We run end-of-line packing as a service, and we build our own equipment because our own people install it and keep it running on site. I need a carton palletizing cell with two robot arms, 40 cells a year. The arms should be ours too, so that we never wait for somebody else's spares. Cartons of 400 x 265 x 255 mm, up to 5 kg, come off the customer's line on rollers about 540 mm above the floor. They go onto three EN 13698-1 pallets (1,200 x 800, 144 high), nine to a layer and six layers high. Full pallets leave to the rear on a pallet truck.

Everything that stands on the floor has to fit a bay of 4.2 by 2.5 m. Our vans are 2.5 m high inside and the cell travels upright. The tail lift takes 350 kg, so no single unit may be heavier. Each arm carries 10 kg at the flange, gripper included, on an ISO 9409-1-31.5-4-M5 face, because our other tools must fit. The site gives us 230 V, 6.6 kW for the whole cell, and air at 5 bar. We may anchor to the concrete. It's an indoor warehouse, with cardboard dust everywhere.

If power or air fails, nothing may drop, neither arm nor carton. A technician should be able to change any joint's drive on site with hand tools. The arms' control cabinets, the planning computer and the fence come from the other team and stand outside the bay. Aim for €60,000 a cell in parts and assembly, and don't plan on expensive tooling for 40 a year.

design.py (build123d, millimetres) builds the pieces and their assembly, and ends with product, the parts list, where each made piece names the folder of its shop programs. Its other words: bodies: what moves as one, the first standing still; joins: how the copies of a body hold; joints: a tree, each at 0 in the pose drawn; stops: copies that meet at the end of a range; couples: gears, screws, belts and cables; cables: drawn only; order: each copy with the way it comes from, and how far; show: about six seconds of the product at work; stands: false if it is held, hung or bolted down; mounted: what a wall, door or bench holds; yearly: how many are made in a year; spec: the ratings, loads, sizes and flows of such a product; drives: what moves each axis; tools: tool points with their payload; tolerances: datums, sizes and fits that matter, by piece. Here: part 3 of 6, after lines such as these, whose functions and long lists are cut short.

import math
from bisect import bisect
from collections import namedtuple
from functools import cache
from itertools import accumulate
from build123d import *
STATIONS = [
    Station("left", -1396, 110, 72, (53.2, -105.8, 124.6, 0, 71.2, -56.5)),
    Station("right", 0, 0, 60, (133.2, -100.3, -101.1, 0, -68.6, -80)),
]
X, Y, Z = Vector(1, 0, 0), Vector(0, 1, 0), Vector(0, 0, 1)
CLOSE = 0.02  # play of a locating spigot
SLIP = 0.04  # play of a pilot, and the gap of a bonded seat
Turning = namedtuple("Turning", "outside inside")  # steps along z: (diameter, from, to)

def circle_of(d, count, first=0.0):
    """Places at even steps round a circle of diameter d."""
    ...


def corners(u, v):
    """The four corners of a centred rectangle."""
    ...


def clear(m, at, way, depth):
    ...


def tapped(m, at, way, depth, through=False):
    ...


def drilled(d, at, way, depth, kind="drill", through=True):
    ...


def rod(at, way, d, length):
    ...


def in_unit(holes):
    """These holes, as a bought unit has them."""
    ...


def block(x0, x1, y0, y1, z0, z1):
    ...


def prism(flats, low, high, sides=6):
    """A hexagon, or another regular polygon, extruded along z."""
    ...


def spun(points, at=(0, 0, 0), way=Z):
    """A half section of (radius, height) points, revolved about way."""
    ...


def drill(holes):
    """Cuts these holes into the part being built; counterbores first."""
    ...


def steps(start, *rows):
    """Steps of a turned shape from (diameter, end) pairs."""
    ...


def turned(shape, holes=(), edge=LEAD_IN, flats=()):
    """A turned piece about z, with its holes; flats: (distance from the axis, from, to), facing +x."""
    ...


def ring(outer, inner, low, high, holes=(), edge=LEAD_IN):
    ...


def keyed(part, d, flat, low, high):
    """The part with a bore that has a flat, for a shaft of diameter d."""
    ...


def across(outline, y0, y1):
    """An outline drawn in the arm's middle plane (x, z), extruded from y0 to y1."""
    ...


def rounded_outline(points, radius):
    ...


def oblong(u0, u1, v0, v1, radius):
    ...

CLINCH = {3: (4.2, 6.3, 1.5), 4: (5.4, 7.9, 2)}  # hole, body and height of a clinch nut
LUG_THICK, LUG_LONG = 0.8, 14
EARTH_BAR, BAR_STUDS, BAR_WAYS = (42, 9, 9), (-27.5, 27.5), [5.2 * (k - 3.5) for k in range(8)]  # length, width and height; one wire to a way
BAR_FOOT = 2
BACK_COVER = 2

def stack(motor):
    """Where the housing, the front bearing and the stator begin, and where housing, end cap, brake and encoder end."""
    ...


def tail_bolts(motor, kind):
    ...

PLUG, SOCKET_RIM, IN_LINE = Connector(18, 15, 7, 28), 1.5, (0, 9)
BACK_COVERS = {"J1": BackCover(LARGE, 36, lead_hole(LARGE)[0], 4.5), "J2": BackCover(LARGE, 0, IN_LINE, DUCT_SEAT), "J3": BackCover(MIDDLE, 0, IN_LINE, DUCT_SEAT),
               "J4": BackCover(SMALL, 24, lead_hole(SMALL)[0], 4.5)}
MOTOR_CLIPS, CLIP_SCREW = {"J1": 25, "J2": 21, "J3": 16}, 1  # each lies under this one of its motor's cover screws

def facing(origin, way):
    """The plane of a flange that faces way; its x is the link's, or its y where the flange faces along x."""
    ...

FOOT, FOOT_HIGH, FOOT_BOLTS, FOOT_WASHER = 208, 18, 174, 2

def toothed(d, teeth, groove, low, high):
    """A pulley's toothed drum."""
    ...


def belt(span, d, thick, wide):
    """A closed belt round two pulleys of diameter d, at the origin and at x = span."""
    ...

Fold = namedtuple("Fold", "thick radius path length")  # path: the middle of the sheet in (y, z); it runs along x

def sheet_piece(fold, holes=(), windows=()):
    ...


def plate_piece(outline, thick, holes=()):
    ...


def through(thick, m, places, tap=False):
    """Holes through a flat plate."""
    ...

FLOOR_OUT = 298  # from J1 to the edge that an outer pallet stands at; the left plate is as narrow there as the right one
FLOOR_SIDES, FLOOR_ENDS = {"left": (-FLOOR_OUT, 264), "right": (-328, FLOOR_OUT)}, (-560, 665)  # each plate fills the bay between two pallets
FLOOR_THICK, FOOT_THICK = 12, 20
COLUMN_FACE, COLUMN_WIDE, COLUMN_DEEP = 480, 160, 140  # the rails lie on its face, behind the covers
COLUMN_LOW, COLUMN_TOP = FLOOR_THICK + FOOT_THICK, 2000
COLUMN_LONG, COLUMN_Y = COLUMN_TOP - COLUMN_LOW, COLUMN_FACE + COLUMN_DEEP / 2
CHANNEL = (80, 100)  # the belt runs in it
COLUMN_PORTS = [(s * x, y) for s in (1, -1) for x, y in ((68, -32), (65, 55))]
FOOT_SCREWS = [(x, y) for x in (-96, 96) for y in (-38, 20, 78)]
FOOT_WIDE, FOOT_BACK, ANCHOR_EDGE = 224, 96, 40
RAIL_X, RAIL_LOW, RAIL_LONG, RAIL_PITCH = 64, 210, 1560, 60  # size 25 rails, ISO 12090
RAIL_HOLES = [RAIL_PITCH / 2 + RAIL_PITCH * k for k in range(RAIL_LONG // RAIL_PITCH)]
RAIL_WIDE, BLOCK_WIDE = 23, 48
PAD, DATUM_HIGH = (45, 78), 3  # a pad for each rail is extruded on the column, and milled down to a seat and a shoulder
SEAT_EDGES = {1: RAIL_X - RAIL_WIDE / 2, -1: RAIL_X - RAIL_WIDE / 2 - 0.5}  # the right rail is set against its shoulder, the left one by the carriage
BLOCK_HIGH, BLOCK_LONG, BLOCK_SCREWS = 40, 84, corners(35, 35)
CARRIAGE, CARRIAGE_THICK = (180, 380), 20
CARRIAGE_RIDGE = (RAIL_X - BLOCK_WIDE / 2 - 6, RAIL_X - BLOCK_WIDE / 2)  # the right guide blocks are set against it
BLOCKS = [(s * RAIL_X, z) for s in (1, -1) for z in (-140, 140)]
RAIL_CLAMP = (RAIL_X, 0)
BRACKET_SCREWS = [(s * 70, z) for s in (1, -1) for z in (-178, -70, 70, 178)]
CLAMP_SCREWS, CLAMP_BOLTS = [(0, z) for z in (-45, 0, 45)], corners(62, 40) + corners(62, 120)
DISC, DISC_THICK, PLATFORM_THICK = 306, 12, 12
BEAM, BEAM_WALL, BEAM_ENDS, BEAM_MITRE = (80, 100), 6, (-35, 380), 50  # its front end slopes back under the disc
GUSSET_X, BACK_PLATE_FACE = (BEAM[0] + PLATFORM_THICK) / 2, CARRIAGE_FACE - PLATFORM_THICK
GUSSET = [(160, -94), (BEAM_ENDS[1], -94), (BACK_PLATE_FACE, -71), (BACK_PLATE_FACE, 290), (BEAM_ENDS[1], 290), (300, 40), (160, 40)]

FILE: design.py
HOUSING_WIDE, HOUSING_SHEET, HOUSING_CORNER, SLIT_PLAY = 190, 3, 8, 3  # the covers that close the column's front
HOUSING_FRONT, LIP_THICK = BACK_PLATE_FACE - 10, 12  # the side covers are screwed to a lip on each edge of the column
HOUSING_INSIDE, LIP_Y = HOUSING_FRONT + HOUSING_SHEET, COLUMN_FACE + LIP_THICK / 2
COLUMN_MIDDLE, SIDE_COVER_SCREWS = COLUMN_LOW + COLUMN_LONG / 2, (-930, -490, -420, 420, 490, 930)
FRONT_COVER, FRONT_COVER_WALL = (BEAM[0] - 2 * SLIT_PLAY, 12), 2  # a flat tube between the slits, screwed to the foot and the head plate
LIFT_PULLEY_D, LIFT_TEETH, LIFT_BELT = 77.7, 25, (50, 2.5)  # AT10, 250 mm a turn, tensioned to 1.8 kN
LIFT_AXIS_Y, IDLER_Z, DRIVE_Z = COLUMN_FACE + 45, 90, COLUMN_TOP + 82
ECCENTRIC = 3.5  # of the idler's sleeve: turning the axle tensions the belt, and the screw in its end locks it
KEY_TOP = 15.5  # of the gearmotor's key, DIN 6885 8 x 7, which a set screw bears on

PULLEY_TAP = tapped(6, X * (LIFT_PULLEY_D / 2), -X, LIFT_PULLEY_D / 2 - KEY_TOP, True)
FRONT_COVER_ENDS, FRONT_COVER_SCREWS = (FLOOR_THICK + 1, COLUMN_TOP + 16), (FLOOR_THICK + FOOT_THICK / 2, COLUMN_TOP + 6)
HEAD_THICK, UPRIGHT_X, UPRIGHT_THICK, GEARBOX_SCREWS = 12, 36, 15, circle_of(100, 4, 45)
SWITCH_Y, SWITCH_ZS, SWITCH_SCREWS = COLUMN_FACE + 21, (385, 1595), (-13, 13)  # the limit switches see the belt's clamp 25 before the buffers
SWITCH_BARREL, SWITCH_HIGH, SWITCH_GAP = 8, 12, 1.5
# The arm's lines hang in one corrugated hose, from a clamp on the column down into a U and up to a clamp on the right gusset. The motors' phases are
# shared among three cables, so that every line bends at seven diameters or more. Each line has its diameter, and its place in the hose:
# toward the outside of the U, and away from the column.
LINES = {"motor 1": (13, 6.5, 5), "motor 2": (11, 4.5, -8), "motor 3": (11, -7.5, 5), "data": (9, -8.5, -6), "air": (6, -1, 11.5), "ejector": (5, -1.5, -1.5), "rail clamp": (5, -3.5, -11.5)}
HOSE, HOSE_BORE, HOSE_BEND, HOSE_GRIP, HOSE_SOCKET = 36, 30, 88, 0.6, 20  # each clamp is bored so much under the hose, and so deep
HOSE_SPARE = 5  # what still hangs straight under the moving clamp when the lift is at the bottom
FIXED_HOSE, MOVING_HOSE, HOSE_LEG = (122, 390, COLUMN_MIDDLE + 455), (115, 202, 15), (80, 374)  # the clamps' middles; where the hose hangs before the column
FIXED_CLAMP, MOVING_CLAMP, CLAMP_FOOT, MOVING_SCREWS = (56, 110), (48, 36), 8, (-31, 31)  # width and height
EJECTOR_Y, EJECTOR_SCREWS, EJECTOR_HIGH = 280, (-42, 42), 78  # on the beam, between the gussets
EJECTOR_PORTS = {"vacuum": -24, "air": 0, "ejector": 22}
# The air tank lies on the floor plate, under the platform's lowest place. Its diameter and length; its middle from J1; its axis and its feet's thickness
TANK, TANK_Y, TANK_AXIS, TANK_FOOT = (180, 450), 105, 98, 5
TANK_SCREWS, TANK_PORT_X, TANK_PORT_LONG = corners(200, 300), 45, 12
TANK_PORTS = {"switch": (30, 4), "inlet": (44, 6), "outlet": (58, 6)}  # height over the plate, and the line's diameter
FACING = 3  # the back plate and the disc are cut so much thicker, and faced after welding
Box_ = namedtuple("Box_", "low high deep fan entries screws")  # the boxes on a column's flanks
UPPER_BOX, LOWER_BOX = Box_(1245, 1560, 200, 22, (-60, 60), 105), Box_(670, 1140, 215, 105, (-69, -23, 23, 69), 155)
BOX_OUT, BOX_Y, BOX_SHEET = 150, COLUMN_FACE + 123, 1.5
BOX_MOUNT_Y, DUCT, DUCT_X = 60, (36, 150), 28
LINK, LINK_WALL, LINK_OUT, LINK_TAPER, LINK_SCREWS = (200, 37), 4, 94, 5, [(x, 78) for x in (-22, 22)]  # the open frame between two boxes: depth and mean width
FAN, FAN_SCREWS = 120, corners(105, 105)
GLAND, GLAND_LONG, ENTRY_Y = 32, 18, 118  # cable entries in a box's floor
PLUG_Y = 900  # the plugs lie on the floor behind the column
PLUGS = {"mains": ("Mains plug", -50, 25), "motor": ("Cabinet plug", 10, 23), "data": ("Signal plug", 50, 10), "air": ("Air coupling", 72, 8),
         "bus": ("Signal plug", 125, 10), "cabinet stop": ("Signal plug", -105, 10), "guard": ("Signal plug", -135, 10)}  # piece, x and z
PANEL_HOLE, PANEL_Y, PANEL = 22.5, 100, {"Stop": 185, "Main switch": 0}  # in the rear wall of the supply's hood, at these heights
FRONT_SCREWS = [(25, 93 - 108 * k) for k in range(3)]  # in the front wall of the drive's hood
SIDE_SCREWS = [(x, -88) for x in (-52.5, 52.5)]  # under the fan of an upper hood
REAR_TRUNKING, REAR_TRUNKING_AT = (35, 50, 300), (75, 160)  # behind the left upper box: its middle from the column, and its top over the box's middle
EARTH_X, EARTH_UP, BAR_UP = -86, 45, 20  # the earth bar in a tray; the stud in the middle of its hood, and the bar's middle above it


def box_mounts(box):
    """Heights of the screws that hold a box, from its middle."""
    return [s * ((box.high - box.low) / 2 - 50) for s in (1, -1)]


def column_holes():
    """In the column's own frame: its section's centre at the origin, its foot on z = 0."""
    front, half = -COLUMN_DEEP / 2, COLUMN_WIDE / 2
    return [*(tapped(10, (x, y, z), way, 24) for x, y in COLUMN_PORTS for z, way in ((0, Z), (COLUMN_LONG, -Z))),
            *(tapped(6, (s * RAIL_X, front, RAIL_LOW + z - COLUMN_LOW), Y, 13, True) for s in (1, -1) for z in RAIL_HOLES),
            *(tapped(6, (s * half, BOX_Y - BOX_MOUNT_Y - COLUMN_Y, (box.low + box.high) / 2 + z - COLUMN_LOW), -X * s, 8, True) for s in (1, -1) for box in (UPPER_BOX, LOWER_BOX) for z in box_mounts(box)),
            *(drilled(20, (s * half, LIFT_AXIS_Y + ECCENTRIC - COLUMN_Y, IDLER_Z - COLUMN_LOW), -X * s, half - CHANNEL[0] / 2, "ream") for s in (1, -1)),
            *(drilled(SWITCH_BARREL + 0.5, (-half, SWITCH_Y - COLUMN_Y, z - COLUMN_LOW), X, half - CHANNEL[0] / 2) for z in SWITCH_ZS),
            *(tapped(4, (-half, SWITCH_Y - COLUMN_Y, z + v - COLUMN_LOW), X, 8, True) for z in SWITCH_ZS for v in SWITCH_SCREWS),
            *(tapped(5, (s * (HOUSING_WIDE / 2 - HOUSING_SHEET), LIP_Y - COLUMN_Y, COLUMN_LONG / 2 + z), -X * s, 11) for s in (1, -1) for z in SIDE_COVER_SCREWS)]


def profile_face(outline, *hollows):
    """An extrusion's section; its outline and hollows are listed as (x, y, corner radius)."""
    with BuildSketch() as profile:
        for points in (outline, *hollows):
            Polygon(*(p[:2] for p in points), align=None, mode=Mode.ADD if points is outline else Mode.SUBTRACT)
            for x, y, radius in points:
                fillet(profile.vertices().sort_by_distance((x, y, 0))[0], radius)
    return profile.sketch.face()


def column_profile():
    w, d, c, lip = COLUMN_WIDE / 2, COLUMN_DEEP / 2, CHANNEL[0] / 2, HOUSING_WIDE / 2 - HOUSING_SHEET
    floor, other = CHANNEL[1] - d, lambda points: [(-x, y, r) for x, y, r in points[::-1]]
    half = [(c, floor, 6), (c, -d, 2), (PAD[0], -d, 0.5), (PAD[0], -d - DATUM_HIGH, 0.5), (PAD[1], -d - DATUM_HIGH, 0.5), (PAD[1], -d, 0.5),
            (lip, -d, 1), (lip, LIP_THICK - d, 1), (w, LIP_THICK - d, 1), (w, d, 10)]
    side = [(c + 7, 13 - d, 2), (w - 8, 13 - d, 2), (w - 8, -43, 2), (56, -43, 3), (56, -19, 3), (w - 8, -19, 2), (w - 8, 43, 3), (c + 7, 43, 3)]
    back = [(-c - 7, 50, 3), (-c, 50, 2), (-c, floor + 7, 3), (c, floor + 7, 3), (c, 50, 2), (c + 7, 50, 3), (c + 7, d - 8, 3), (-c - 7, d - 8, 3)]
    return profile_face(half + other(half), side, other(side), back)


def side_cover_profile():
    """The right one, in the station's frame; the left one is the same, upside down."""
    w, t, edge, back = HOUSING_WIDE / 2, HOUSING_SHEET, GUSSET_X + PLATFORM_THICK / 2 + SLIT_PLAY, COLUMN_FACE + LIP_THICK
    return profile_face([(edge, HOUSING_FRONT, 1), (w, HOUSING_FRONT, HOUSING_CORNER), (w, back, 1), (w - t, back, 0.5), (w - t, HOUSING_INSIDE, HOUSING_CORNER - t), (edge, HOUSING_INSIDE, 1)])


def make_column():
    profile = column_profile()
    with BuildPart() as column:
        extrude(profile, COLUMN_LONG, Z)
        add([block(s * x, s * COLUMN_WIDE / 2, -COLUMN_DEEP / 2, -COLUMN_DEEP / 2 - DATUM_HIGH, 0, COLUMN_LONG) for s, x in SEAT_EDGES.items()], mode=Mode.SUBTRACT)
        drill(column_holes())
    return column.part


SIDE_COVER_HALF = COLUMN_LONG / 2 - 1
SIDE_COVER_HOLES = [clear(5, (HOUSING_WIDE / 2, LIP_Y, z), -X, HOUSING_SHEET) for z in SIDE_COVER_SCREWS]
FRONT_COVER_HOLES = [h for z in FRONT_COVER_SCREWS for h in (drilled(10, (0, -FRONT_COVER[1], z), Y, FRONT_COVER_WALL), clear(5, (0, 0, z), -Y, FRONT_COVER_WALL))]
PLATE_FRONT = HOUSING_INSIDE - COLUMN_Y  # of the column's foot and head plate
COLUMN_FOOT_HOLES = [*(drilled(18, (x, y, 0), Z, 11, "spot") for x, y in COLUMN_PORTS), *through(FOOT_THICK, 10, COLUMN_PORTS + FOOT_SCREWS), tapped(5, (0, PLATE_FRONT, FOOT_THICK / 2), Y, 10)]
CARRIAGE_HOLES = [*(h for x, z in [*BLOCKS, RAIL_CLAMP] for u, v in BLOCK_SCREWS for h in (drilled(11, (x + u, z + v, CARRIAGE_THICK), -Z, 7, "spot"), *through(CARRIAGE_THICK, 6, [(x + u, z + v)]))),
                  *(h for x, z in CLAMP_SCREWS for h in (drilled(14, (x, z, CARRIAGE_THICK), -Z, 9, "spot"), *through(CARRIAGE_THICK, 8, [(x, z)]))), *through(CARRIAGE_THICK, 8, BRACKET_SCREWS, True)]
CLAMP_DEEP = LIFT_AXIS_Y - LIFT_PULLEY_D / 2 - LIFT_BELT[1] - COLUMN_FACE + BLOCK_HIGH
CLAMP, JAW_THICK, JAW_TEETH = (76, 160), 20, [10 * k - 70 for k in range(15)]  # both ends of the belt lie in it, with seven teeth each
TOOTH_TIP, TOOTH_HIGH, TOOTH_FLANK = 5, 2.5, 25  # AT10, ISO 17396
CLAMP_LAND, CLAMP_CHANNEL, CLAMP_SINK = LIFT_BELT[1] - 0.1, LIFT_BELT[0] + 1, 10  # the jaw is screwed down on two lands, and squeezes the belt's back by 0.1
CLAMP_HOLES = [*(tapped(8, (x, y, CLAMP_DEEP), -Z, 18) for x, y in CLAMP_SCREWS), *(clear(6, (x, y, CLAMP_DEEP), -Z, CLAMP_DEEP + CLAMP_LAND) for x, y in CLAMP_BOLTS), *(drilled(11, (x, y, CLAMP_DEEP), -Z, CLAMP_SINK, "spot") for x, y in CLAMP_BOLTS)]
JAW_HOLES = through(JAW_THICK, 6, CLAMP_BOLTS, True)
GUSSET_HOLES = through(PLATFORM_THICK, 6, [(MOVING_HOSE[1] + u, MOVING_HOSE[2]) for u in MOVING_SCREWS], True)
BEAM_HOLES = [tapped(4, (0, EJECTOR_Y + y, BEAM[1] / 2), -Z, BEAM_WALL, True) for y in EJECTOR_SCREWS]
RIDGE_GAP = 20  # the width of the cut that clears the carriage's ridge from under the belt's clamp
DISC_HOLES = [*through(DISC_THICK, 10, corners(FOOT_BOLTS, FOOT_BOLTS), True), *(drilled(8, (x, 0, DISC_THICK), -Z, DISC_THICK, "ream") for x in (-92, 92))]
GUARD = Fold(BOX_SHEET, BOX_SHEET, [(-82, 44), (-82, 122), (22, 122), (22, BOX_SHEET / 2), (48, BOX_SHEET / 2)], 80)  # over the lift's pulley
GUARD_X, GUARD_Y, GUARD_SCREWS = -8, LIFT_AXIS_Y + 30 - COLUMN_Y, [(x, 38) for x in (-24, 24)]
HEAD_HOLES = [*through(HEAD_THICK, 10, COLUMN_PORTS), *through(HEAD_THICK, 5, [(GUARD_X + x, GUARD_Y + y) for x, y in GUARD_SCREWS], True)]
HEAD_EDGE_HOLE = tapped(5, (0, PLATE_FRONT, FRONT_COVER_SCREWS[1] - COLUMN_TOP), Y, 10)
BACK_PLATE_HOLES = through(PLATFORM_THICK, 8, BRACKET_SCREWS)
UPRIGHT_HOLES = [*through(UPRIGHT_THICK, 8, GEARBOX_SCREWS), drilled(80.4, (0, 0, 0), Z, UPRIGHT_THICK)]
IDLER_AXLE = Turning(steps(0.5 - COLUMN_WIDE / 2, (20 - 2 * SLIP, COLUMN_WIDE / 2), (30, COLUMN_WIDE / 2 + 16)), [])
AXLE_FLAT = [(8.5, 0.5 - COLUMN_WIDE / 2, CHANNEL[0] / 2 + 2)]  # turns the sleeve
IDLER_AXLE_HOLES = [tapped(8, Z * (0.5 - COLUMN_WIDE / 2), Z, 20), drilled(8.5, (0, -15, COLUMN_WIDE / 2 + 8), Y, 30)]  # the second takes a tommy bar


def floor_holes(side):
    """For the column's foot, the air tank and four floor anchors."""
    anchors = [(x + s * ANCHOR_EDGE, y + t * ANCHOR_EDGE) for x, s in zip(FLOOR_SIDES[side], (1, -1)) for y, t in zip(FLOOR_ENDS, (1, -1))]
    return [*through(FLOOR_THICK, 10, [(x, COLUMN_Y + y) for x, y in FOOT_SCREWS], True), *through(FLOOR_THICK, 6, [(x, TANK_Y + y) for x, y in TANK_SCREWS], True), *(drilled(18, (x, y, 0), Z, FLOOR_THICK) for x, y in anchors)]


def floor_plate(side):
    return plate_piece(oblong(*FLOOR_SIDES[side], *FLOOR_ENDS, 12), FLOOR_THICK, floor_holes(side))


def make_left_floor_plate():
    return floor_plate("left")


def make_right_floor_plate():
    return floor_plate("right")


def make_side_cover():
    profile = side_cover_profile()
    with BuildPart() as side:
        extrude(profile, SIDE_COVER_HALF, Z, both=True)
        drill(SIDE_COVER_HOLES)
    return side.part


def make_front_cover():
    (wide, deep), (low, high) = FRONT_COVER, FRONT_COVER_ENDS
    with BuildPart() as strip:
        with BuildSketch(Plane.XY.offset(low)):
            with Locations((0, -deep / 2)):
                RectangleRounded(wide, deep, FRONT_COVER_WALL + 1)
                RectangleRounded(wide - 2 * FRONT_COVER_WALL, deep - 2 * FRONT_COVER_WALL, 1, mode=Mode.SUBTRACT)
        extrude(amount=high - low)
        drill(FRONT_COVER_HOLES)
    return strip.part


def make_column_foot():
    with BuildPart() as foot:
        add(block(-FOOT_WIDE / 2, FOOT_WIDE / 2, PLATE_FRONT, FOOT_BACK, 0, FOOT_THICK))
        drill(COLUMN_FOOT_HOLES)
    return foot.part


def make_carriage():
    with BuildPart() as carriage:
        Box(*CARRIAGE, CARRIAGE_THICK, align=(Align.CENTER, Align.CENTER, Align.MIN))
        add(block(*CARRIAGE_RIDGE, -CARRIAGE[1] / 2, CARRIAGE[1] / 2, -DATUM_HIGH, 0))
        with BuildSketch():
            with Locations((sum(CARRIAGE_RIDGE) / 2, 0)):
                SlotCenterToCenter(CLAMP[1], RIDGE_GAP, rotation=90)
        extrude(amount=-DATUM_HIGH, mode=Mode.SUBTRACT)
        drill(CARRIAGE_HOLES)
    return carriage.part


def make_belt_clamp():
    with BuildPart() as clamp:
        with BuildSketch(Plane.XY.offset(-CLAMP_LAND)):
            RectangleRounded(*CLAMP, 3)
        extrude(amount=CLAMP_DEEP + CLAMP_LAND)
        Box(CLAMP_CHANNEL, CLAMP[1], CLAMP_LAND, align=(Align.CENTER, Align.CENTER, Align.MAX), mode=Mode.SUBTRACT)
        drill(CLAMP_HOLES)
    return clamp.part


def make_clamp_jaw():
    """The belt's teeth lie in its grooves, flank on flank."""
    with BuildPart() as jaw:
        Box(*CLAMP, JAW_THICK, align=(Align.CENTER, Align.CENTER, Align.MIN))
        with BuildSketch(Plane.YZ):
            with Locations(*((y, JAW_THICK - TOOTH_HIGH) for y in JAW_TEETH)):
                Trapezoid(TOOTH_TIP + 2 * TOOTH_HIGH * math.tan(math.radians(TOOTH_FLANK)), TOOTH_HIGH, 90 - TOOTH_FLANK, rotation=180, align=(Align.CENTER, Align.MAX))
        extrude(amount=CLAMP[0], both=True, mode=Mode.SUBTRACT)
        drill(JAW_HOLES)
    return jaw.part


def make_platform_beam():
    (wide, high), (front, back) = BEAM, BEAM_ENDS
    with BuildPart() as beam:
        with BuildSketch(Plane.XZ.offset(-back)):
            RectangleRounded(wide, high, 2 * BEAM_WALL)
            RectangleRounded(wide - 2 * BEAM_WALL, high - 2 * BEAM_WALL, BEAM_WALL, mode=Mode.SUBTRACT)
        extrude(amount=back - front + high)
        split(bisect_by=Plane(Y * front, z_dir=Y.rotate(Axis.X, BEAM_MITRE)))
        drill(BEAM_HOLES)
    return beam.part


def make_back_plate():
    return plate_piece(oblong(-CARRIAGE[0] / 2, CARRIAGE[0] / 2, -CARRIAGE[1] / 2, CARRIAGE[1] / 2, 6), PLATFORM_THICK, BACK_PLATE_HOLES)


def make_gusset():
    """Between the beam's flank and the back plate; x runs toward the column, and y up from the arm's foot."""
    return plate_piece(rounded_outline(GUSSET, 2), PLATFORM_THICK, GUSSET_HOLES)


def make_mounting_disc():
    return plate_piece(Face(Wire.make_circle(DISC / 2)), DISC_THICK, DISC_HOLES)


def make_head_plate():
    with BuildPart() as plate:
        with BuildSketch():
            with Locations((0, PLATE_FRONT)):
                RectangleRounded(HOUSING_WIDE, COLUMN_DEEP / 2 + 5 - PLATE_FRONT, 8, align=(Align.CENTER, Align.MIN))
            with Locations((0, LIFT_AXIS_Y - COLUMN_Y)):
                RectangleRounded(58, 88, 4, mode=Mode.SUBTRACT)
        extrude(amount=HEAD_THICK)
        drill([*HEAD_HOLES, HEAD_EDGE_HOLE])
    return plate.part


def make_drive_upright():
    low = COLUMN_TOP + HEAD_THICK - DRIVE_Z
    return plate_piece(rounded_outline([(-50, low), (65, low), (62, 62), (-62, 62), (-62, low + 20)], 3), UPRIGHT_THICK, UPRIGHT_HOLES)


def make_idler_axle():
    return turned(IDLER_AXLE, IDLER_AXLE_HOLES, 1, AXLE_FLAT)


def make_axle_washer():
    return ring(30, 8.4, 0, 3)


def make_pulley_guard():
    return sheet_piece(GUARD, through(BOX_SHEET, 5, GUARD_SCREWS))


def hose_bores(x, y, high):
    """A clamp takes the hose from below, and its split insert grips the lines that go on above."""
    return [drilled(HOSE - HOSE_GRIP, (x, y, -high / 2), Z, HOSE_SOCKET, "spot"), drilled(HOSE_BORE, (x, y, -high / 2), Z, high)]


def make_fixed_hose_clamp():
    """It lies on the right side cover, under two of that cover's screws; the hose's axis is z."""
    (wide, high), (x, y, _) = FIXED_CLAMP, FIXED_HOSE
    seat = HOUSING_WIDE / 2 - x
    with BuildPart() as clamp:
        add(block(seat, seat + wide, -wide / 2, LIP_Y - y - 30, -high / 2, high / 2))
        chamfer(clamp.edges().filter_by(Axis.Y).group_by(Axis.X)[-1], 10)
        add(block(seat, seat + CLAMP_FOOT, 0, LIP_Y - y + 6, -high / 2, high / 2))
        drill([*hose_bores(0, 0, high), *(clear(5, (seat, LIP_Y - y, COLUMN_MIDDLE + z - FIXED_HOSE[2]), X, CLAMP_FOOT) for z in SIDE_COVER_SCREWS[3:5])])
    return clamp.part


def make_moving_hose_clamp():
    """Its foot lies on the right gusset; the hose's axis is z."""
    (wide, high), seat = MOVING_CLAMP, GUSSET_X + PLATFORM_THICK / 2 - MOVING_HOSE[0]
    with BuildPart() as clamp:
        Cylinder(wide / 2, high)
        add([block(seat, 0, -14, 14, -high / 2, high / 2), block(seat, seat + CLAMP_FOOT, MOVING_SCREWS[0] - 8, MOVING_SCREWS[1] + 8, -high / 2, high / 2)])
        drill([*hose_bores(0, 0, high), *(clear(6, (seat, u, 0), X, CLAMP_FOOT) for u in MOVING_SCREWS)])
    return clamp.part


def make_ejector():
    """Nozzle, supply and blow-off valves, check valve, filter, silencer and vacuum switch in one case; the ports are on top."""
    with BuildPart() as ejector:
        add([block(-11, 11, -48, 48, 0, 4), block(-11, 11, -35, 35, 4, EJECTOR_HIGH - 8), *(rod((0, y, EJECTOR_HIGH - 8), Z, 12, 8) for y in EJECTOR_PORTS.values())])
        drill([*(clear(4, (0, y, 0), Z, 4) for y in EJECTOR_SCREWS), *(drilled(6, (0, EJECTOR_PORTS[port], EJECTOR_HIGH), -Z, 12) for port in ("vacuum", "air"))])
    return ejector.part


def make_air_tank():
    """It lies along y with its feet on z = 0; its lines leave toward the column. Its vent and drain are left undrawn"""
    r, half, feet = TANK[0] / 2, TANK[1] / 2, sorted({y for _, y in TANK_SCREWS})
    with BuildPart() as tank:
        add([spun([(0, -half), (r - 20, -half), (r, 20 - half), (r, half - 20), (r - 20, half), (0, half)], Z * TANK_AXIS, Y),
             *(block(-60, 60, y - 15, y + 15, 0, 50) for y in feet), *(block(-110, 110, y - 15, y + 15, 0, TANK_FOOT) for y in feet),
             *(rod((TANK_PORT_X, half - 25, z), Y, 12, 25 + TANK_PORT_LONG) for z, _ in TANK_PORTS.values())])
        drill([*in_unit(clear(6, (x, y, 0), Z, TANK_FOOT) for x, y in TANK_SCREWS), *(drilled(d, (TANK_PORT_X, half + TANK_PORT_LONG, z), -Y, TANK_PORT_LONG) for z, d in TANK_PORTS.values())])
    return tank.part


def rail_section(gap=0.0):
    """A size 25 profile rail, standing on z = 0."""
    right = [(11.5 + gap, -gap), (11.5 + gap, 6), (8.5 + gap, 9), (8.5 + gap, 14), (11.5 + gap, 17), (11.5 + gap, 20 + gap), (9.5 + gap, 22 + gap)]
    return Face(Wire.make_polygon([(x, 0, z) for x, z in right + [(-x, z) for x, z in right[::-1]]]))


def make_guide_rail():
    with BuildPart() as rail:
        extrude(rail_section(), RAIL_LONG, Y)
        drill(in_unit(h for y in RAIL_HOLES for h in (drilled(11, (0, y, 22), -Z, 9, "spot"), drilled(7, (0, y, 0), Z, 22))))
    return rail.part


def rider(long, high, gap, screws=()):
    """What rides on a rail: a ball block, the rail clamp or a buffer."""
    with BuildPart() as piece:
        add(block(-BLOCK_WIDE / 2, BLOCK_WIDE / 2, -long / 2, long / 2, 5.5, high))
        chamfer(piece.edges().filter_by(Axis.Y), 1)
        extrude(rail_section(gap), long, Y, both=True, mode=Mode.SUBTRACT)
        drill(in_unit(tapped(6, (x, y, high), -Z, 9, True) for x, y in screws))
    return piece.part


def make_guide_block():
    return rider(BLOCK_LONG, BLOCK_HIGH, 0.03, BLOCK_SCREWS)


def make_rail_clamp():
    return rider(100, BLOCK_HIGH, 0.3, BLOCK_SCREWS)


def make_rail_buffer():
    return rider(24, 36, 0)


def lift_wheel(bore_d):
    half = LIFT_BELT[0] / 2 + 1
    drum = toothed(LIFT_PULLEY_D, LIFT_TEETH, 5, -half, half)
    with BuildPart() as wheel:
        add(drum)
        add([rod(Z * z, Z, LIFT_PULLEY_D + 8, 1.5) for z in (-half - 1.5, half)])
        if bore_d:
            Cylinder(bore_d / 2, 80, mode=Mode.SUBTRACT)
    return wheel.part


def make_lift_pulley():
    with BuildPart() as pulley:
        add(lift_wheel(25))
        add(block(0, KEY_TOP + 0.3, -4.02, 4.02, -30, 30), mode=Mode.SUBTRACT)
        drill([PULLEY_TAP])
    return pulley.part


def make_lift_idler():
    return lift_wheel(34.06)


def make_idler_sleeve():
    """Eccentric; its bore is the z axis."""
    half = CHANNEL[0] / 2 - 0.1
    return keyed(turned(Turning(steps(-half, (40, -27.6), (34, 27.6), (40, half)), [])).moved(Pos(-ECCENTRIC, 0, 0)), 20, 10 - AXLE_FLAT[0][0], -half, half)


def make_lift_belt():
    """Open-ended and toothed, with both ends in the clamp; it is drawn as a smooth loop"""
    return belt(DRIVE_Z - IDLER_Z, LIFT_PULLEY_D, LIFT_BELT[1], LIFT_BELT[0])


def make_gearmotor_case():
    """Planetary gearbox of size 115 and an 80 mm servo motor; the flange is z = 0."""
    with BuildPart() as case:
        add(turned(Turning(steps(-4, (80, 0), (115, 95), (90, 112)), steps(-4, (35.06, 20), (50.06, 30), (35.06, 60), (0, 112)))))
        with BuildSketch(Plane.XY.offset(112)):
            RectangleRounded(80, 80, 10)
        extrude(amount=150)
        add(block(-20, 20, 40, 58, 205, 250))  # power and encoder sockets
        drill(in_unit(tapped(8, (x, y, 0), Z, 18, True) for x, y in GEARBOX_SCREWS))
    return case.part


def make_gearmotor_shaft():
    hub = LIFT_BELT[0] / 2 + 2.5 - UPRIGHT_X - UPRIGHT_THICK
    with BuildPart() as shaft:
        add(turned(Turning(steps(hub - 55, (25 - CLOSE, hub), (35, 20.1), (50, 29.9), (35, 59)), [])))
        add(block(8.5, KEY_TOP, -4, 4, hub - 50, hub - 5))
    return shaft.part


def make_limit_switch():
    """Its barrel reaches through the column's flank to the belt's clamp. It is of the kind that sees aluminium as far as steel, and switches at 3."""
    with BuildPart() as switch:
        add([block(-6.5, 6.5, -20, 20, 0, SWITCH_HIGH), rod((0, 0, 0), -Z, SWITCH_BARREL, (COLUMN_WIDE - CLAMP[0]) / 2 - SWITCH_GAP)])
        drill([clear(4, (0, y, 0), Z, SWITCH_HIGH) for y in SWITCH_SCREWS])
    return switch.part


# The boxes: a tray against the column (its y points away from it, its x along the box's depth) and a hood over it
def tray_fold(box):
    h, t = (box.high - box.low - BOX_SHEET) / 2, BOX_SHEET
    out = BOX_OUT - 1.5 * t
    return Fold(t, t, [(out, h - 20), (out, h), (t / 2, h), (t / 2, -h), (out, -h), (out, 20 - h)], box.deep - 4 * t)


def hood_fold(box):
    d, out = (box.deep - BOX_SHEET) / 2, BOX_OUT - BOX_SHEET / 2
    return Fold(BOX_SHEET, BOX_SHEET, [(0, d), (out, d), (out, -d), (0, -d)], box.high - box.low)


def hood_screws(box):
    return corners(box.screws, box.high - box.low - 24)


def earth_level(box):
    return EARTH_UP - (box.high - box.low) / 2


def tray(box):
    """Air comes in through slots in the lower box's floor, and rises through the duct to the upper one."""
    half, side = (box.high - box.low) / 2, 1 if box is LOWER_BOX else -1
    holes = [*(clear(6, (s * BOX_MOUNT_Y, 0, z), Y, BOX_SHEET) for s in (1, -1) for z in box_mounts(box)), *(drilled(4, (EARTH_X, 0, earth_level(box) + BAR_UP + z), Y, BOX_SHEET) for z in BAR_STUDS),
             *(drilled(CLINCH[3][0], (x, BOX_OUT - BOX_SHEET, z), -Y, BOX_SHEET) for x, z in hood_screws(box)), *(drilled(GLAND + 0.5, (x, ENTRY_Y, -half), Z, BOX_SHEET) for x in box.entries),
             *(clear(4, (x, y, side * half), -Z * side, BOX_SHEET) for x, y in LINK_SCREWS)]
    ways = [block(2 - DUCT[1] / 2, DUCT[1] / 2 - 2, DUCT_X - DUCT[0] / 2 + 2, DUCT_X + DUCT[0] / 2 - 2, side * (half - 3), side * (half + 1))]
    ways += [block(-75, 75, y, y + 5, -half - 1, 3 - half) for y in range(16, 76, 11) if box is LOWER_BOX]
    return sheet_piece(tray_fold(box), holes, ways)


def hood(box, extra):
    """Its x is the box's height."""
    face = BOX_OUT - BOX_SHEET
    holes = [*(clear(3, (z, face, x), Y, BOX_SHEET) for x, z in hood_screws(box)), *(clear(4, (box.fan + u, face, v), Y, BOX_SHEET) for u, v in FAN_SCREWS), drilled(4, (earth_level(box), face, 0), Y, BOX_SHEET)]
    slots = [across(oblong(box.fan + u - 3.5, box.fan + u + 3.5, -(v := math.sqrt(54**2 - u * u)), v, 3), face - 1, face + 3) for u in range(-44, 45, 11)]
    return sheet_piece(hood_fold(box), [*holes, *extra], slots)


def make_upper_tray():
    return tray(UPPER_BOX)


def make_lower_tray():
    return tray(LOWER_BOX)


def make_upper_hood():
    return hood(UPPER_BOX, [drilled(CLINCH[3][0], (z, BOX_OUT, x), -Y, BOX_SHEET) for x, z in SIDE_SCREWS])


def make_drive_hood():
    return hood(LOWER_BOX, [drilled(CLINCH[4][0], (z, y, -LOWER_BOX.deep / 2), Z, BOX_SHEET) for y, z in FRONT_SCREWS])


def make_supply_hood():
    return hood(LOWER_BOX, [drilled(PANEL_HOLE, (z, PANEL_Y, -LOWER_BOX.deep / 2), Z, BOX_SHEET) for z in PANEL.values()])


def make_stop_knob():
    """A mushroom head for a 22 mm hole, IEC 60947-5-5."""
    return turned(Turning(steps(-12, (22, 0), (36, 3), (22, 18), (40, 32)), []), edge=1)


def make_main_switch_knob():
    with BuildPart() as knob:
        add([rod(-Z * 12, Z, 22, 12), rod((0, 0, 0), Z, 48, 10), block(-24, 24, -5, 5, 10, 28)])
    return knob.part


def make_contact_block():
    """It screws on to a knob from inside the hood."""
    with BuildPart() as contacts:
        add(block(-15, 15, -15, 15, -40, 0))
        add(rod((0, 0, 0), -Z, 22, 12), mode=Mode.SUBTRACT)
    return contacts.part


def make_cable_duct():
    high, (w, d) = UPPER_BOX.low - LOWER_BOX.high, DUCT
    with BuildPart() as duct:
        add([block(-d / 2, d / 2, -w / 2, w / 2, 0, high), block(2.2 - d / 2, d / 2 - 2.2, 2.2 - w / 2, w / 2 - 2.2, -4, high + 4)])
        add(block(4 - d / 2, d / 2 - 4, 4 - w / 2, w / 2 - 4, -4, high + 4), mode=Mode.SUBTRACT)
    return duct.part


LINK_HIGH = UPPER_BOX.low - LOWER_BOX.high
LINK_HOLES = [tapped(4, (x, y, s * LINK_HIGH / 2), -Z * s, LINK_WALL, True) for x, y in LINK_SCREWS for s in (1, -1)]


def make_box_link():
    """A slice of rectangular tube, open to both sides, that narrows toward the upper box; y points away from the column."""
    deep, wide = LINK
    with BuildPart() as link:
        with BuildSketch(Plane.XZ.offset(-LINK_OUT)):
            RectangleRounded(deep, LINK_HIGH, LINK_WALL + 1)
            RectangleRounded(deep - 2 * LINK_WALL, LINK_HIGH - 2 * LINK_WALL, 1, mode=Mode.SUBTRACT)
        extrude(amount=2 * wide)
        split(bisect_by=Plane(Y * (LINK_OUT - wide), z_dir=Y.rotate(Axis.X, -LINK_TAPER)))
        drill(LINK_HOLES)
    return link.part


def make_rear_trunking():
    """Self-adhesive, with a lid and a cap on top; it is open below, and takes the site's own lines."""
    deep, wide, long = REAR_TRUNKING
    with BuildPart() as trunking:
        add([block(0, deep, -wide / 2, wide / 2, -long, -8), block(0.5, deep + 1, -wide / 2 - 1, wide / 2 + 1, -8, 0)])
        add(block(1.5, deep - 1.5, 1.5 - wide / 2, wide / 2 - 1.5, -long, -2), mode=Mode.SUBTRACT)
    return trunking.part


def make_cable_gland():
    """Its rubber insert, with a hole for each cable or none, is left undrawn."""
    with BuildPart() as gland:
        add([prism(36, -5, 0), rod(-Z * GLAND_LONG, Z, 34, GLAND_LONG - 5), rod((0, 0, 0), Z, GLAND, 9)])
        add(rod(-Z * GLAND_LONG, Z, 25, 30), mode=Mode.SUBTRACT)
    return gland.part


def make_gland_nut():
    with BuildPart() as nut:
        add(prism(36, 0, 6))
        add(rod((0, 0, 0), Z, GLAND, 6), mode=Mode.SUBTRACT)
    return nut.part


def make_mains_plug():
    return turned(Turning(steps(0, (26, 20), (50, 85), (43, 120)), []), edge=2)


def make_cabinet_plug():
    return turned(Turning(steps(0, (32, 30), (40, 60), (46, 90)), []), edge=1)


def make_signal_plug():
    return turned(Turning(steps(0, (15, 35), (20, 52)), []), edge=1)


def make_air_coupling():
    return turned(Turning(steps(0, (16, 22), (12, 30), (10, 42)), steps(0, (6, 14), (4, 42))))


def make_fan():
    with BuildPart() as fan:
        with BuildSketch():
            RectangleRounded(FAN, FAN, 6)
            Circle(FAN / 2 - 3, mode=Mode.SUBTRACT)
            Circle(22)
            with PolarLocations(40, 7):
                Rectangle(42, 16, rotation=20)
        extrude(amount=-25)
        drill(in_unit(tapped(4, (x, y, 0), -Z, 12, True) for x, y in FAN_SCREWS))
    return fan.part


def make_fan_guard():
    with BuildPart() as guard:
        with BuildSketch():
            RectangleRounded(FAN + 2, FAN + 2, 5)
            for size in range(104, 20, -20):
                RectangleRounded(size, size, size / 6, mode=Mode.SUBTRACT)
                RectangleRounded(size - 13, size - 13, size / 7)
            for turn in (45, -45):
                Rectangle(150, 6, rotation=turn)
        extrude(amount=5)
        drill(in_unit(through(5, 4, FAN_SCREWS)))
    return guard.part


Unit = namedtuple("Unit", "box side wide out high fan")  # what the boxes hold; side 1 is a column's right flank
UNITS = {"Lift drive": Unit(LOWER_BOX, 1, 140, 95, 240, True), "Station controller": Unit(UPPER_BOX, 1, 130, 70, 140, True),
         "Power supply": Unit(LOWER_BOX, -1, 125, 100, 200, True), "Safety relay": Unit(UPPER_BOX, -1, 100, 95, 110, False)}


def panel_unit(name):
    """A drive, supply or relay on a mounting plate that the box's screws hold, in the tray's frame."""
    box, _, wide, out, high, _ = UNITS[name]
    top = box_mounts(box)[0] + 12
    with BuildPart() as unit:
        add([block(-BOX_MOUNT_Y - 12, BOX_MOUNT_Y + 12, BOX_SHEET, BOX_SHEET + 2, -top, top), block(-wide / 2, wide / 2, BOX_SHEET + 2, out, -high / 2, high / 2)])
        drill(in_unit(clear(6, (s * BOX_MOUNT_Y, BOX_SHEET, z), Y, 2) for s in (1, -1) for z in box_mounts(box)))
    return unit.part


def make_lift_drive():
    return panel_unit("Lift drive")


def make_power_supply():
    return panel_unit("Power supply")


def make_station_controller():
    return panel_unit("Station controller")


def make_safety_relay():
    return panel_unit("Safety relay")


# ---------------------------------------------------------------- conveyor
ROLLER_D, ROLLER_PITCH, ROLLERS_EACH, SECTIONS = 38, 76, 13, 3
SECTION = ROLLER_PITCH * ROLLERS_EACH
MOTOR_ROLLERS = range(ROLLERS_EACH // 2, SECTIONS * ROLLERS_EACH, ROLLERS_EACH)

CONVEYOR_END, CONVEYOR_Y, BETWEEN_RAILS = 309, -816, 382
RAIL_TOP, RAIL_HIGH, RAIL_FLANGE, RAIL_SHEET = 558, 88, 40, 3
RAIL_BOTTOM, AXLE_Z, AXLE_FLATS = RAIL_TOP - RAIL_HIGH, RAIL_TOP - 35, 11
ROLLER_BORE, ROLLER_JOURNAL = 29, (14, 6)  # diameter and width of the bearing in each end
BELT_HEAD, BELT_HEAD_D, BELT_TRACKS, ROLLER_BELT = 24, 32, (8, 16), (4.7, 2.2)  # two PJ belts of two ribs run on a roller's near end
SCREW_LINE = 20  # on a rail's flanges, from its web
LEG_SCREWS, FITTINGS = (30, 90), (170, 260, 350, 440)  # from a rail's ends; a fitting has two screws, 40 apart
LEG_XS = (-60, -SECTION, 120 - 2 * SECTION, -2 * SECTION, 60 - 3 * SECTION)  # from the conveyor's end
TIE_XS = (-FITTINGS[0], FITTINGS[2] - 2 * SECTION, FITTINGS[0] - SECTION, FITTINGS[3] - 3 * SECTION)  # the first two lie under the pick points
EYE_Y, EYE_SCREWS = -24, (-10, 10)  # on a tie, so that it looks up between two rollers
LEG_WIDE, LEG_SHEET, LEG_TOP = 86, 4, RAIL_BOTTOM - 12
LEG_BOLTS = (22, 44, 70, 92)  # under the rail
SIDE_RAIL = Fold(RAIL_SHEET, RAIL_SHEET, [(RAIL_FLANGE, RAIL_HIGH - RAIL_SHEET / 2), (RAIL_SHEET / 2, RAIL_HIGH - RAIL_SHEET / 2), (RAIL_SHEET / 2, RAIL_SHEET / 2), (RAIL_FLANGE, RAIL_SHEET / 2)], SECTION - 0.6)
SIDE_RAIL_HOLES = [clear(6, (s * (SECTION / 2 - x), SCREW_LINE, 0), Z, RAIL_SHEET) for s in (1, -1) for x in (*LEG_SCREWS, *(x + u for x in FITTINGS for u in (-20, 20)))]
# A ribbed cover closes the near rail. It is screwed to an angle that lies in the rail over each joint and at both ends, and that takes the leg's screws.
RAIL_COVER, RAIL_RECESS, RAIL_COVER_SHEET = RAIL_HIGH - 2 * RAIL_SHEET - 2, (36, 3), 2.5  # its height; height and depth of the band along its middle
RAIL_COVER_SCREWS = (50, 30)  # from a cover's end, and from its middle line
ANGLE, ANGLE_WALL, ANGLE_LONG, ANGLE_FACE = (25, 80), 8, -2 * LEG_XS[0] - 0.6, RAIL_FLANGE - RAIL_RECESS[1] - RAIL_COVER_SHEET
END_SCREWS = (30, 58)  # over the rail's underside
ANGLE_HOLES = [*(tapped(6, (s * LEG_SCREWS[0], SCREW_LINE, RAIL_SHEET), Z, ANGLE_WALL, True) for s in (1, -1)),
               *(tapped(5, (s * x, ANGLE_FACE, RAIL_HIGH / 2 + z), -Y, ANGLE_WALL, True) for s in (1, -1) for x in (RAIL_COVER_SCREWS[0], -LEG_XS[0] - RAIL_COVER_SCREWS[0]) for z in (RAIL_COVER_SCREWS[1], -RAIL_COVER_SCREWS[1])),
               *(tapped(5, (s * ANGLE_LONG / 2, ANGLE_FACE - ANGLE_WALL / 2, z), -X * s, 12) for s in (1, -1) for z in END_SCREWS)]
RAIL_COVER_HOLES = [clear(5, (x, RAIL_FLANGE, RAIL_HIGH / 2 + z), -Y, RAIL_FLANGE - ANGLE_FACE) for x, z in corners(SECTION - 2 * RAIL_COVER_SCREWS[0], 2 * RAIL_COVER_SCREWS[1])]
LEG_HEAD = Fold(LEG_SHEET, LEG_SHEET, [(0, -LEG_SHEET / 2), (RAIL_FLANGE + LEG_SHEET / 2, -LEG_SHEET / 2), (RAIL_FLANGE + LEG_SHEET / 2, -106)], 116)
Channel = namedtuple("Channel", "wide high wall length")
LEG, CROSS_TIE = Channel(LEG_WIDE, 36, LEG_SHEET, LEG_TOP - LEG_SHEET), Channel(90, 36, RAIL_SHEET, BETWEEN_RAILS + 2 * RAIL_FLANGE)
LEG_HOLES = [clear(8, (LEG.length / 2 + RAIL_BOTTOM - LEG_TOP - z, 0, 0), Z, LEG_SHEET) for z in LEG_BOLTS]
END_STOP = Fold(RAIL_SHEET, RAIL_SHEET, [(RAIL_SHEET / 2, 0), (RAIL_SHEET / 2, RAIL_HIGH + 12), (36, RAIL_HIGH + 12)], BETWEEN_RAILS + 2 * RAIL_FLANGE)  # its upright faces the cartons
ACROSS_RAILS, ACROSS_ANGLES = BETWEEN_RAILS / 2 + SCREW_LINE, BETWEEN_RAILS / 2 + ANGLE_FACE - ANGLE_WALL / 2
TIE_HOLES = [*(clear(6, (x, y, 0), Z, RAIL_SHEET) for x, y in corners(2 * ACROSS_RAILS, 40)), *(clear(4, (x, EYE_Y, 0), Z, RAIL_SHEET) for x in EYE_SCREWS)]
POD, POD_THICK, POD_XS = (86, -14, 60, 69), 20, (-SECTION - FITTINGS[0], FITTINGS[1] - 2 * SECTION)  # width; its back, front corners and bow from its screws
POD_FITTINGS = {"Release button": ((15, 45), 22, 30), "Zone lamp": ((-18, 45), 12, 19)}  # place, thread and bezel
POD_HOLES = [*through(POD_THICK, 6, [(-20, 0), (20, 0)]), *(drilled(d + 0.5, (*at, 0), Z, POD_THICK) for at, d, _ in POD_FITTINGS.values())]


def make_side_rail():
    with BuildSketch() as axles:
        with Locations((0, AXLE_Z - RAIL_BOTTOM)), GridLocations(ROLLER_PITCH, 1, ROLLERS_EACH, 1):
            RegularPolygon(AXLE_FLATS / 2 + 0.15, 6, major_radius=False)
    return sheet_piece(SIDE_RAIL, SIDE_RAIL_HOLES, [across(f, -1, RAIL_SHEET + 1) for f in axles.sketch.faces()])


def make_leg_head():
    half = LEG_HEAD.length / 2
    tapers = [across(Face(Wire.make_polygon([(s * half, -16), (s * 40, -66), (s * 40, -110), (s * (half + 1), -110), (s * (half + 1), -16)])), 30, 50) for s in (1, -1)]
    return sheet_piece(LEG_HEAD, [*(clear(6, (s * LEG_SCREWS[0], SCREW_LINE, 0), -Z, LEG_SHEET) for s in (1, -1)), *(clear(8, (0, RAIL_FLANGE, -z), Y, LEG_SHEET) for z in LEG_BOLTS)], tapers)


def channel(size, holes):
    """A length of channel along x; its back lies on z = 0, and its flanges point up."""
    with BuildPart() as piece:
        with BuildSketch(Plane.YZ):
            Rectangle(size.wide, size.high, align=(Align.CENTER, Align.MIN))
            with Locations((0, size.wall)):
                Rectangle(size.wide - 2 * size.wall, size.high, align=(Align.CENTER, Align.MIN), mode=Mode.SUBTRACT)
        extrude(amount=size.length / 2, both=True)
        drill(holes)
    return piece.part


def make_leg():
    return channel(LEG, LEG_HOLES)


def make_leg_foot():
    return plate_piece(oblong(-55, 55, -46, 50, 8), LEG_SHEET, [drilled(12, (x, 28, 0), Z, LEG_SHEET) for x in (-28, 28)])


def make_cross_tie():
    return channel(CROSS_TIE, TIE_HOLES)


def make_end_stop():
    return sheet_piece(END_STOP, [clear(5, (s * ACROSS_ANGLES, 0, z), Y, RAIL_SHEET) for s in (1, -1) for z in END_SCREWS])


def rail_cover_profile():
    """In (y, z) of the rail: two solid bands, flush with its flanges, and a thin one set back between them."""
    high, (band, deep) = RAIL_COVER / 2, RAIL_RECESS
    half = [(RAIL_FLANGE - deep, band / 2 - deep, 1), (RAIL_FLANGE, band / 2, 1), (RAIL_FLANGE, high, 1), (ANGLE_FACE, high, 0.5)]
    return profile_face([(y, RAIL_HIGH / 2 + s * z, r) for s in (1, -1) for y, z, r in half[::s]])


def make_rail_cover():
    profile = Plane.YZ * rail_cover_profile()
    with BuildPart() as strip:
        extrude(profile, SIDE_RAIL.length / 2, X, both=True)
        drill(RAIL_COVER_HOLES)
    return strip.part


def rail_angle_profile():
    """In (y, z) of the rail: its foot lies on the lower flange, and its upright behind the cover."""
    (wide, high), y, z, t = ANGLE, ANGLE_FACE, RAIL_SHEET, ANGLE_WALL
    return profile_face([(y - wide, z, 1), (y, z, 1), (y, z + high, 1), (y - t, z + high, 1), (y - t, z + t, 1), (y - wide, z + t, 1)])


def make_rail_angle():
    profile = Plane.YZ * rail_angle_profile()
    with BuildPart() as angle:
        extrude(profile, ANGLE_LONG / 2, X, both=True)
        drill(ANGLE_HOLES)
    return angle.part


def make_button_pod():
    """It stands out from under the near rail, with a button that releases the zone by hand and a lamp."""
    wide, back, front, bow = POD
    with BuildSketch() as outline:
        with BuildLine():
            Polyline((wide / 2, front), (wide / 2, back), (-wide / 2, back), (-wide / 2, front))
            ThreePointArc((-wide / 2, front), (0, bow), (wide / 2, front))
        make_face()
        fillet(outline.vertices(), 6)
    return plate_piece(outline.sketch.face(), POD_THICK, POD_HOLES)


def pod_fitting(name):
    """A stainless panel unit with a potted lead; its bezel lies on z = 0."""
    _, d, bezel = POD_FITTINGS[name]
    return turned(Turning(steps(-POD_THICK - 7, (d, 0), (bezel, 3), (bezel - 7, 5)), []), edge=0.8)


def make_release_button():
    return pod_fitting("Release button")


def make_zone_lamp():
    return pod_fitting("Zone lamp")


def make_panel_nut(d):
    with BuildPart() as nut:
        add(prism(d + 3, -3, 0))
        add(rod((0, 0, 0), -Z, d, 3), mode=Mode.SUBTRACT)
    return nut.part


@cache
def make_roller_shell():
    """Tube with its bearings and its belt head; the near end is z = 0."""
    (d, wide), long = ROLLER_JOURNAL, BETWEEN_RAILS - 4
    inside = steps(0, (d + 0.06, wide), (ROLLER_BORE, long - wide), (d + 0.06, long))
    return turned(Turning(steps(0, (BELT_HEAD_D, BELT_HEAD), (ROLLER_D, long)), inside), edge=0)


@cache
def make_roller_axle():
    (d, wide), long = ROLLER_JOURNAL, BETWEEN_RAILS - 4
    with BuildPart() as axle:
        add(prism(AXLE_FLATS, -10, long + 10))
        for end, inward in ((-0.1, 1), (long + 0.1, -1)):  # a journal, and a collar outside it
            add([rod(Z * end, Z * inward, d, wide), prism(d + 2, *sorted((end, end - 1.5 * inward)))])
    return axle.part


def make_roller_belt():
    """Its ribs, and their grooves in the rollers, are left undrawn"""
    return belt(ROLLER_PITCH, BELT_HEAD_D, ROLLER_BELT[1], ROLLER_BELT[0])


def make_photo_eye():
    with BuildPart() as eye:
        add([block(-16, 16, -6, 6, 0, 22), rod((6, 0, 22), Z, 8, 1)])
        drill([tapped(4, (x, 0, 0), Z, 11, True) for x in EYE_SCREWS])
    return eye.part


def make_stop_button():
    """A mushroom button in its own case, with two channels."""
    with BuildPart() as button:
        add([block(-34, 34, -12, 22, 0, 4), block(-34, 34, 22, 90, -48, 4), rod((0, 62, 4), Z, 22, 14), rod((0, 62, 18), Z, 40, 12)])
        drill(through(4, 6, [(-20, 0), (20, 0)]))
    return button.part


# ---------------------------------------------------------------- what the cell works on
CARTON, PALLET = (265, 399, 255), (800, 1200, 144)  # EN 13698-1 pallets
PALLET_Y, SHARED_PALLET_X, ARRIVING_XS = 60, -730, (-1520, -2305)
PALLET_PLAY = 2  # to the edge of a floor plate
PALLET_OUT = FLOOR_OUT + PALLET_PLAY + PALLET[0] / 2  # from J1 to the middle of an outer pallet
PALLET_PLACES = [(STATIONS[0].x - PALLET_OUT, STATIONS[0].y),  # close beside the left J1 and centred on it, so that the arm reaches both far corners
                 (SHARED_PALLET_X, PALLET_Y), (STATIONS[1].x + PALLET_OUT, PALLET_Y)]
STACKS = [[range(9), (6, 7)], [range(9), (0, 1, 3, 4, 6, 7), (3, 6)], [range(9), range(9), (5, 8)]]  # by layer: places from the front left


def make_carton():
    with BuildPart() as carton:
        Box(*CARTON, align=(Align.CENTER, Align.CENTER, Align.MIN))
        chamfer(carton.edges(), 2)
    return carton.part


def make_pallet():
    w, d, h = PALLET
    with BuildPart() as pallet:
        with BuildSketch():
            with GridLocations(w / 2 - 50, 1, 3, 1):
                Rectangle(100, d)
        extrude(amount=22)
        with BuildSketch(Plane.XY.offset(22)):
            with GridLocations(w / 2 - 50, d / 2 - 72.5, 3, 3):
                Rectangle(100, 145)
        extrude(amount=78)
        with BuildSketch(Plane.XY.offset(100)):
            with GridLocations(1, d / 2 - 72.5, 1, 3):
                Rectangle(w, 145)
        extrude(amount=22)
        with BuildSketch(Plane.XY.offset(h - 22)):
            with GridLocations((w - 125) / 4, 1, 5, 1):
                Rectangle(125, d)
        extrude(amount=22)
    return pallet.part


# ================================================================ putting it together
# Screws in tapped holes are set with threadlocker. The harness is drawn in as the links go together, before the covers close.
PLACES, BODIES, JOINS, JOINTS, COUPLES, DRIVES, STOPS, CABLES, TOOLS, ORDER, MOUNTED, SCREWS = {}, {"frame": []}, [], [], [], [], [], [], [], [], [], {}


def xyz(v):
    return [round(c, 4) for c in v]


class Link:
    """One body, and the frame that its pieces are placed in."""

    def __init__(self, name, frame):
        self.name, self.frame = name, frame

    def within(self, place, name=None):
        return Link(name or self.name, self.frame * Location(place))

    def point(self, at=(0, 0, 0)):
        return xyz((self.frame * Pos(Vector(at))).position)

    def way(self, way):
        return [round(c, 7) for c in (self.frame * Pos(way)).position - self.frame.position]

    def add(self, piece, place=Pos()):
        PLACES.setdefault(piece, []).append(self.frame * Location(place))
        BODIES.setdefault(self.name, []).append(name := f"{piece}-{len(PLACES[piece])}")
        return name

    def put(self, copies, way=None, travel=0):
        """A step of the order: these copies come from that side."""
        return {"put": [copies] if isinstance(copies, str) else list(copies), **({"from": self.way(way), "travel": travel} if way else {})}

    def screws(self, m, length, places, way, button=False, travel=0, bright=False):
        """A step that drives screws along way; their heads bear at places. bright: zinc plated."""
        piece = f"{'Button' if button else 'Cap'} screw M{m}x{length}{' bright' * bright}"
        SCREWS[piece] = (m, length, button, bright)
        return self.put([self.add(piece, Plane(at, z_dir=-way)) for at in places], -way, travel or length + 4)

    def bolts(self, m, length, places, way, grip, aside, button=False, travel=0):
        """Two steps: screws through sheet that is grip thick, and lock nuts, which come in from aside."""
        nuts = [self.add(f"Lock nut M{m}", Plane(Vector(at) + way * grip, z_dir=way)) for at in places]
        return [self.screws(m, length, places, way, button, travel), {"put": nuts, "path": [self.way(way * (length - grip + 2)), self.way(aside)]}]

    def hinge(self, name, parent, axis=Z, turn=None):
        JOINTS.append({"name": name, "type": "hinge", "on": parent.name, "moves": self.name, "at": self.point(), "axis": self.way(axis), **({"range": turn} if turn else {})})


def group(name, *parts):
    return {"group": name, "steps": list(parts)}


def join(a, b, how):
    JOINS.append([a, b, how])
    return a


def bearing(name, outer, housing, inner, shaft, place):
    """A ball bearing's rings: one on the body outer in housing, one on the body inner on shaft."""
    return [join(outer.add(f"Bearing {name} outer ring", place), housing, "press"), join(inner.add(f"Bearing {name} inner ring", place), shaft, "press")]


def fit_earth(link, sheet, face, thick):
    """A stud, lug and nut in a sheet; face is the sheet's outer side, and its z points inward. Returns the steps."""
    stud = link.within(face)
    return [stud.put(join(stud.add("Earth stud"), sheet, "press"), -Z, 14), stud.put(stud.add("Earth lug", Pos(0, 0, thick)), Z, 140), stud.put(stud.add("Nut M4", Pos(0, 0, thick + LUG_THICK)), Z, 140)]


def fit_earth_bar(link, sheet, face, thick):
    """An earth bar on two studs of its own; face is the sheet's outer side, and the bar lies along its x."""
    seat = link.within(face)
    return [seat.put([join(seat.add("Earth stud", Pos(x, 0, 0)), sheet, "press") for x in BAR_STUDS], -Z, 14), seat.put(seat.add("Earth bar", Pos(0, 0, thick)), Z, 140),
            seat.put([seat.add("Nut M4", Pos(x, 0, thick + BAR_FOOT)) for x in BAR_STUDS], Z, 140)]


def socket_seat(axis, flange):
    motor, _, socket, seat = BACK_COVERS[axis]
    return flange.within(facing((*socket, stack(motor).tail - seat), -Z))


def fit_plug(axis, flange):
    """The step that plugs the harness into a motor."""
    seat = socket_seat(axis, flange)
    return seat.put(seat.add("Motor plug"), Z, 60 if BACK_COVERS[axis].socket == IN_LINE else 12)


def clip_seat(axis, flange):
    """On J1 the harness runs round the axis, on J2 and J3 away from it."""
    motor = AXES[axis].motor
    at = Vector(tail_bolts(motor, "cover")[CLIP_SCREW])
    return flange.within(Plane(at + Z * (stack(motor).tail - BACK_COVER), x_dir=at if axis == "J1" else X, z_dir=-Z))
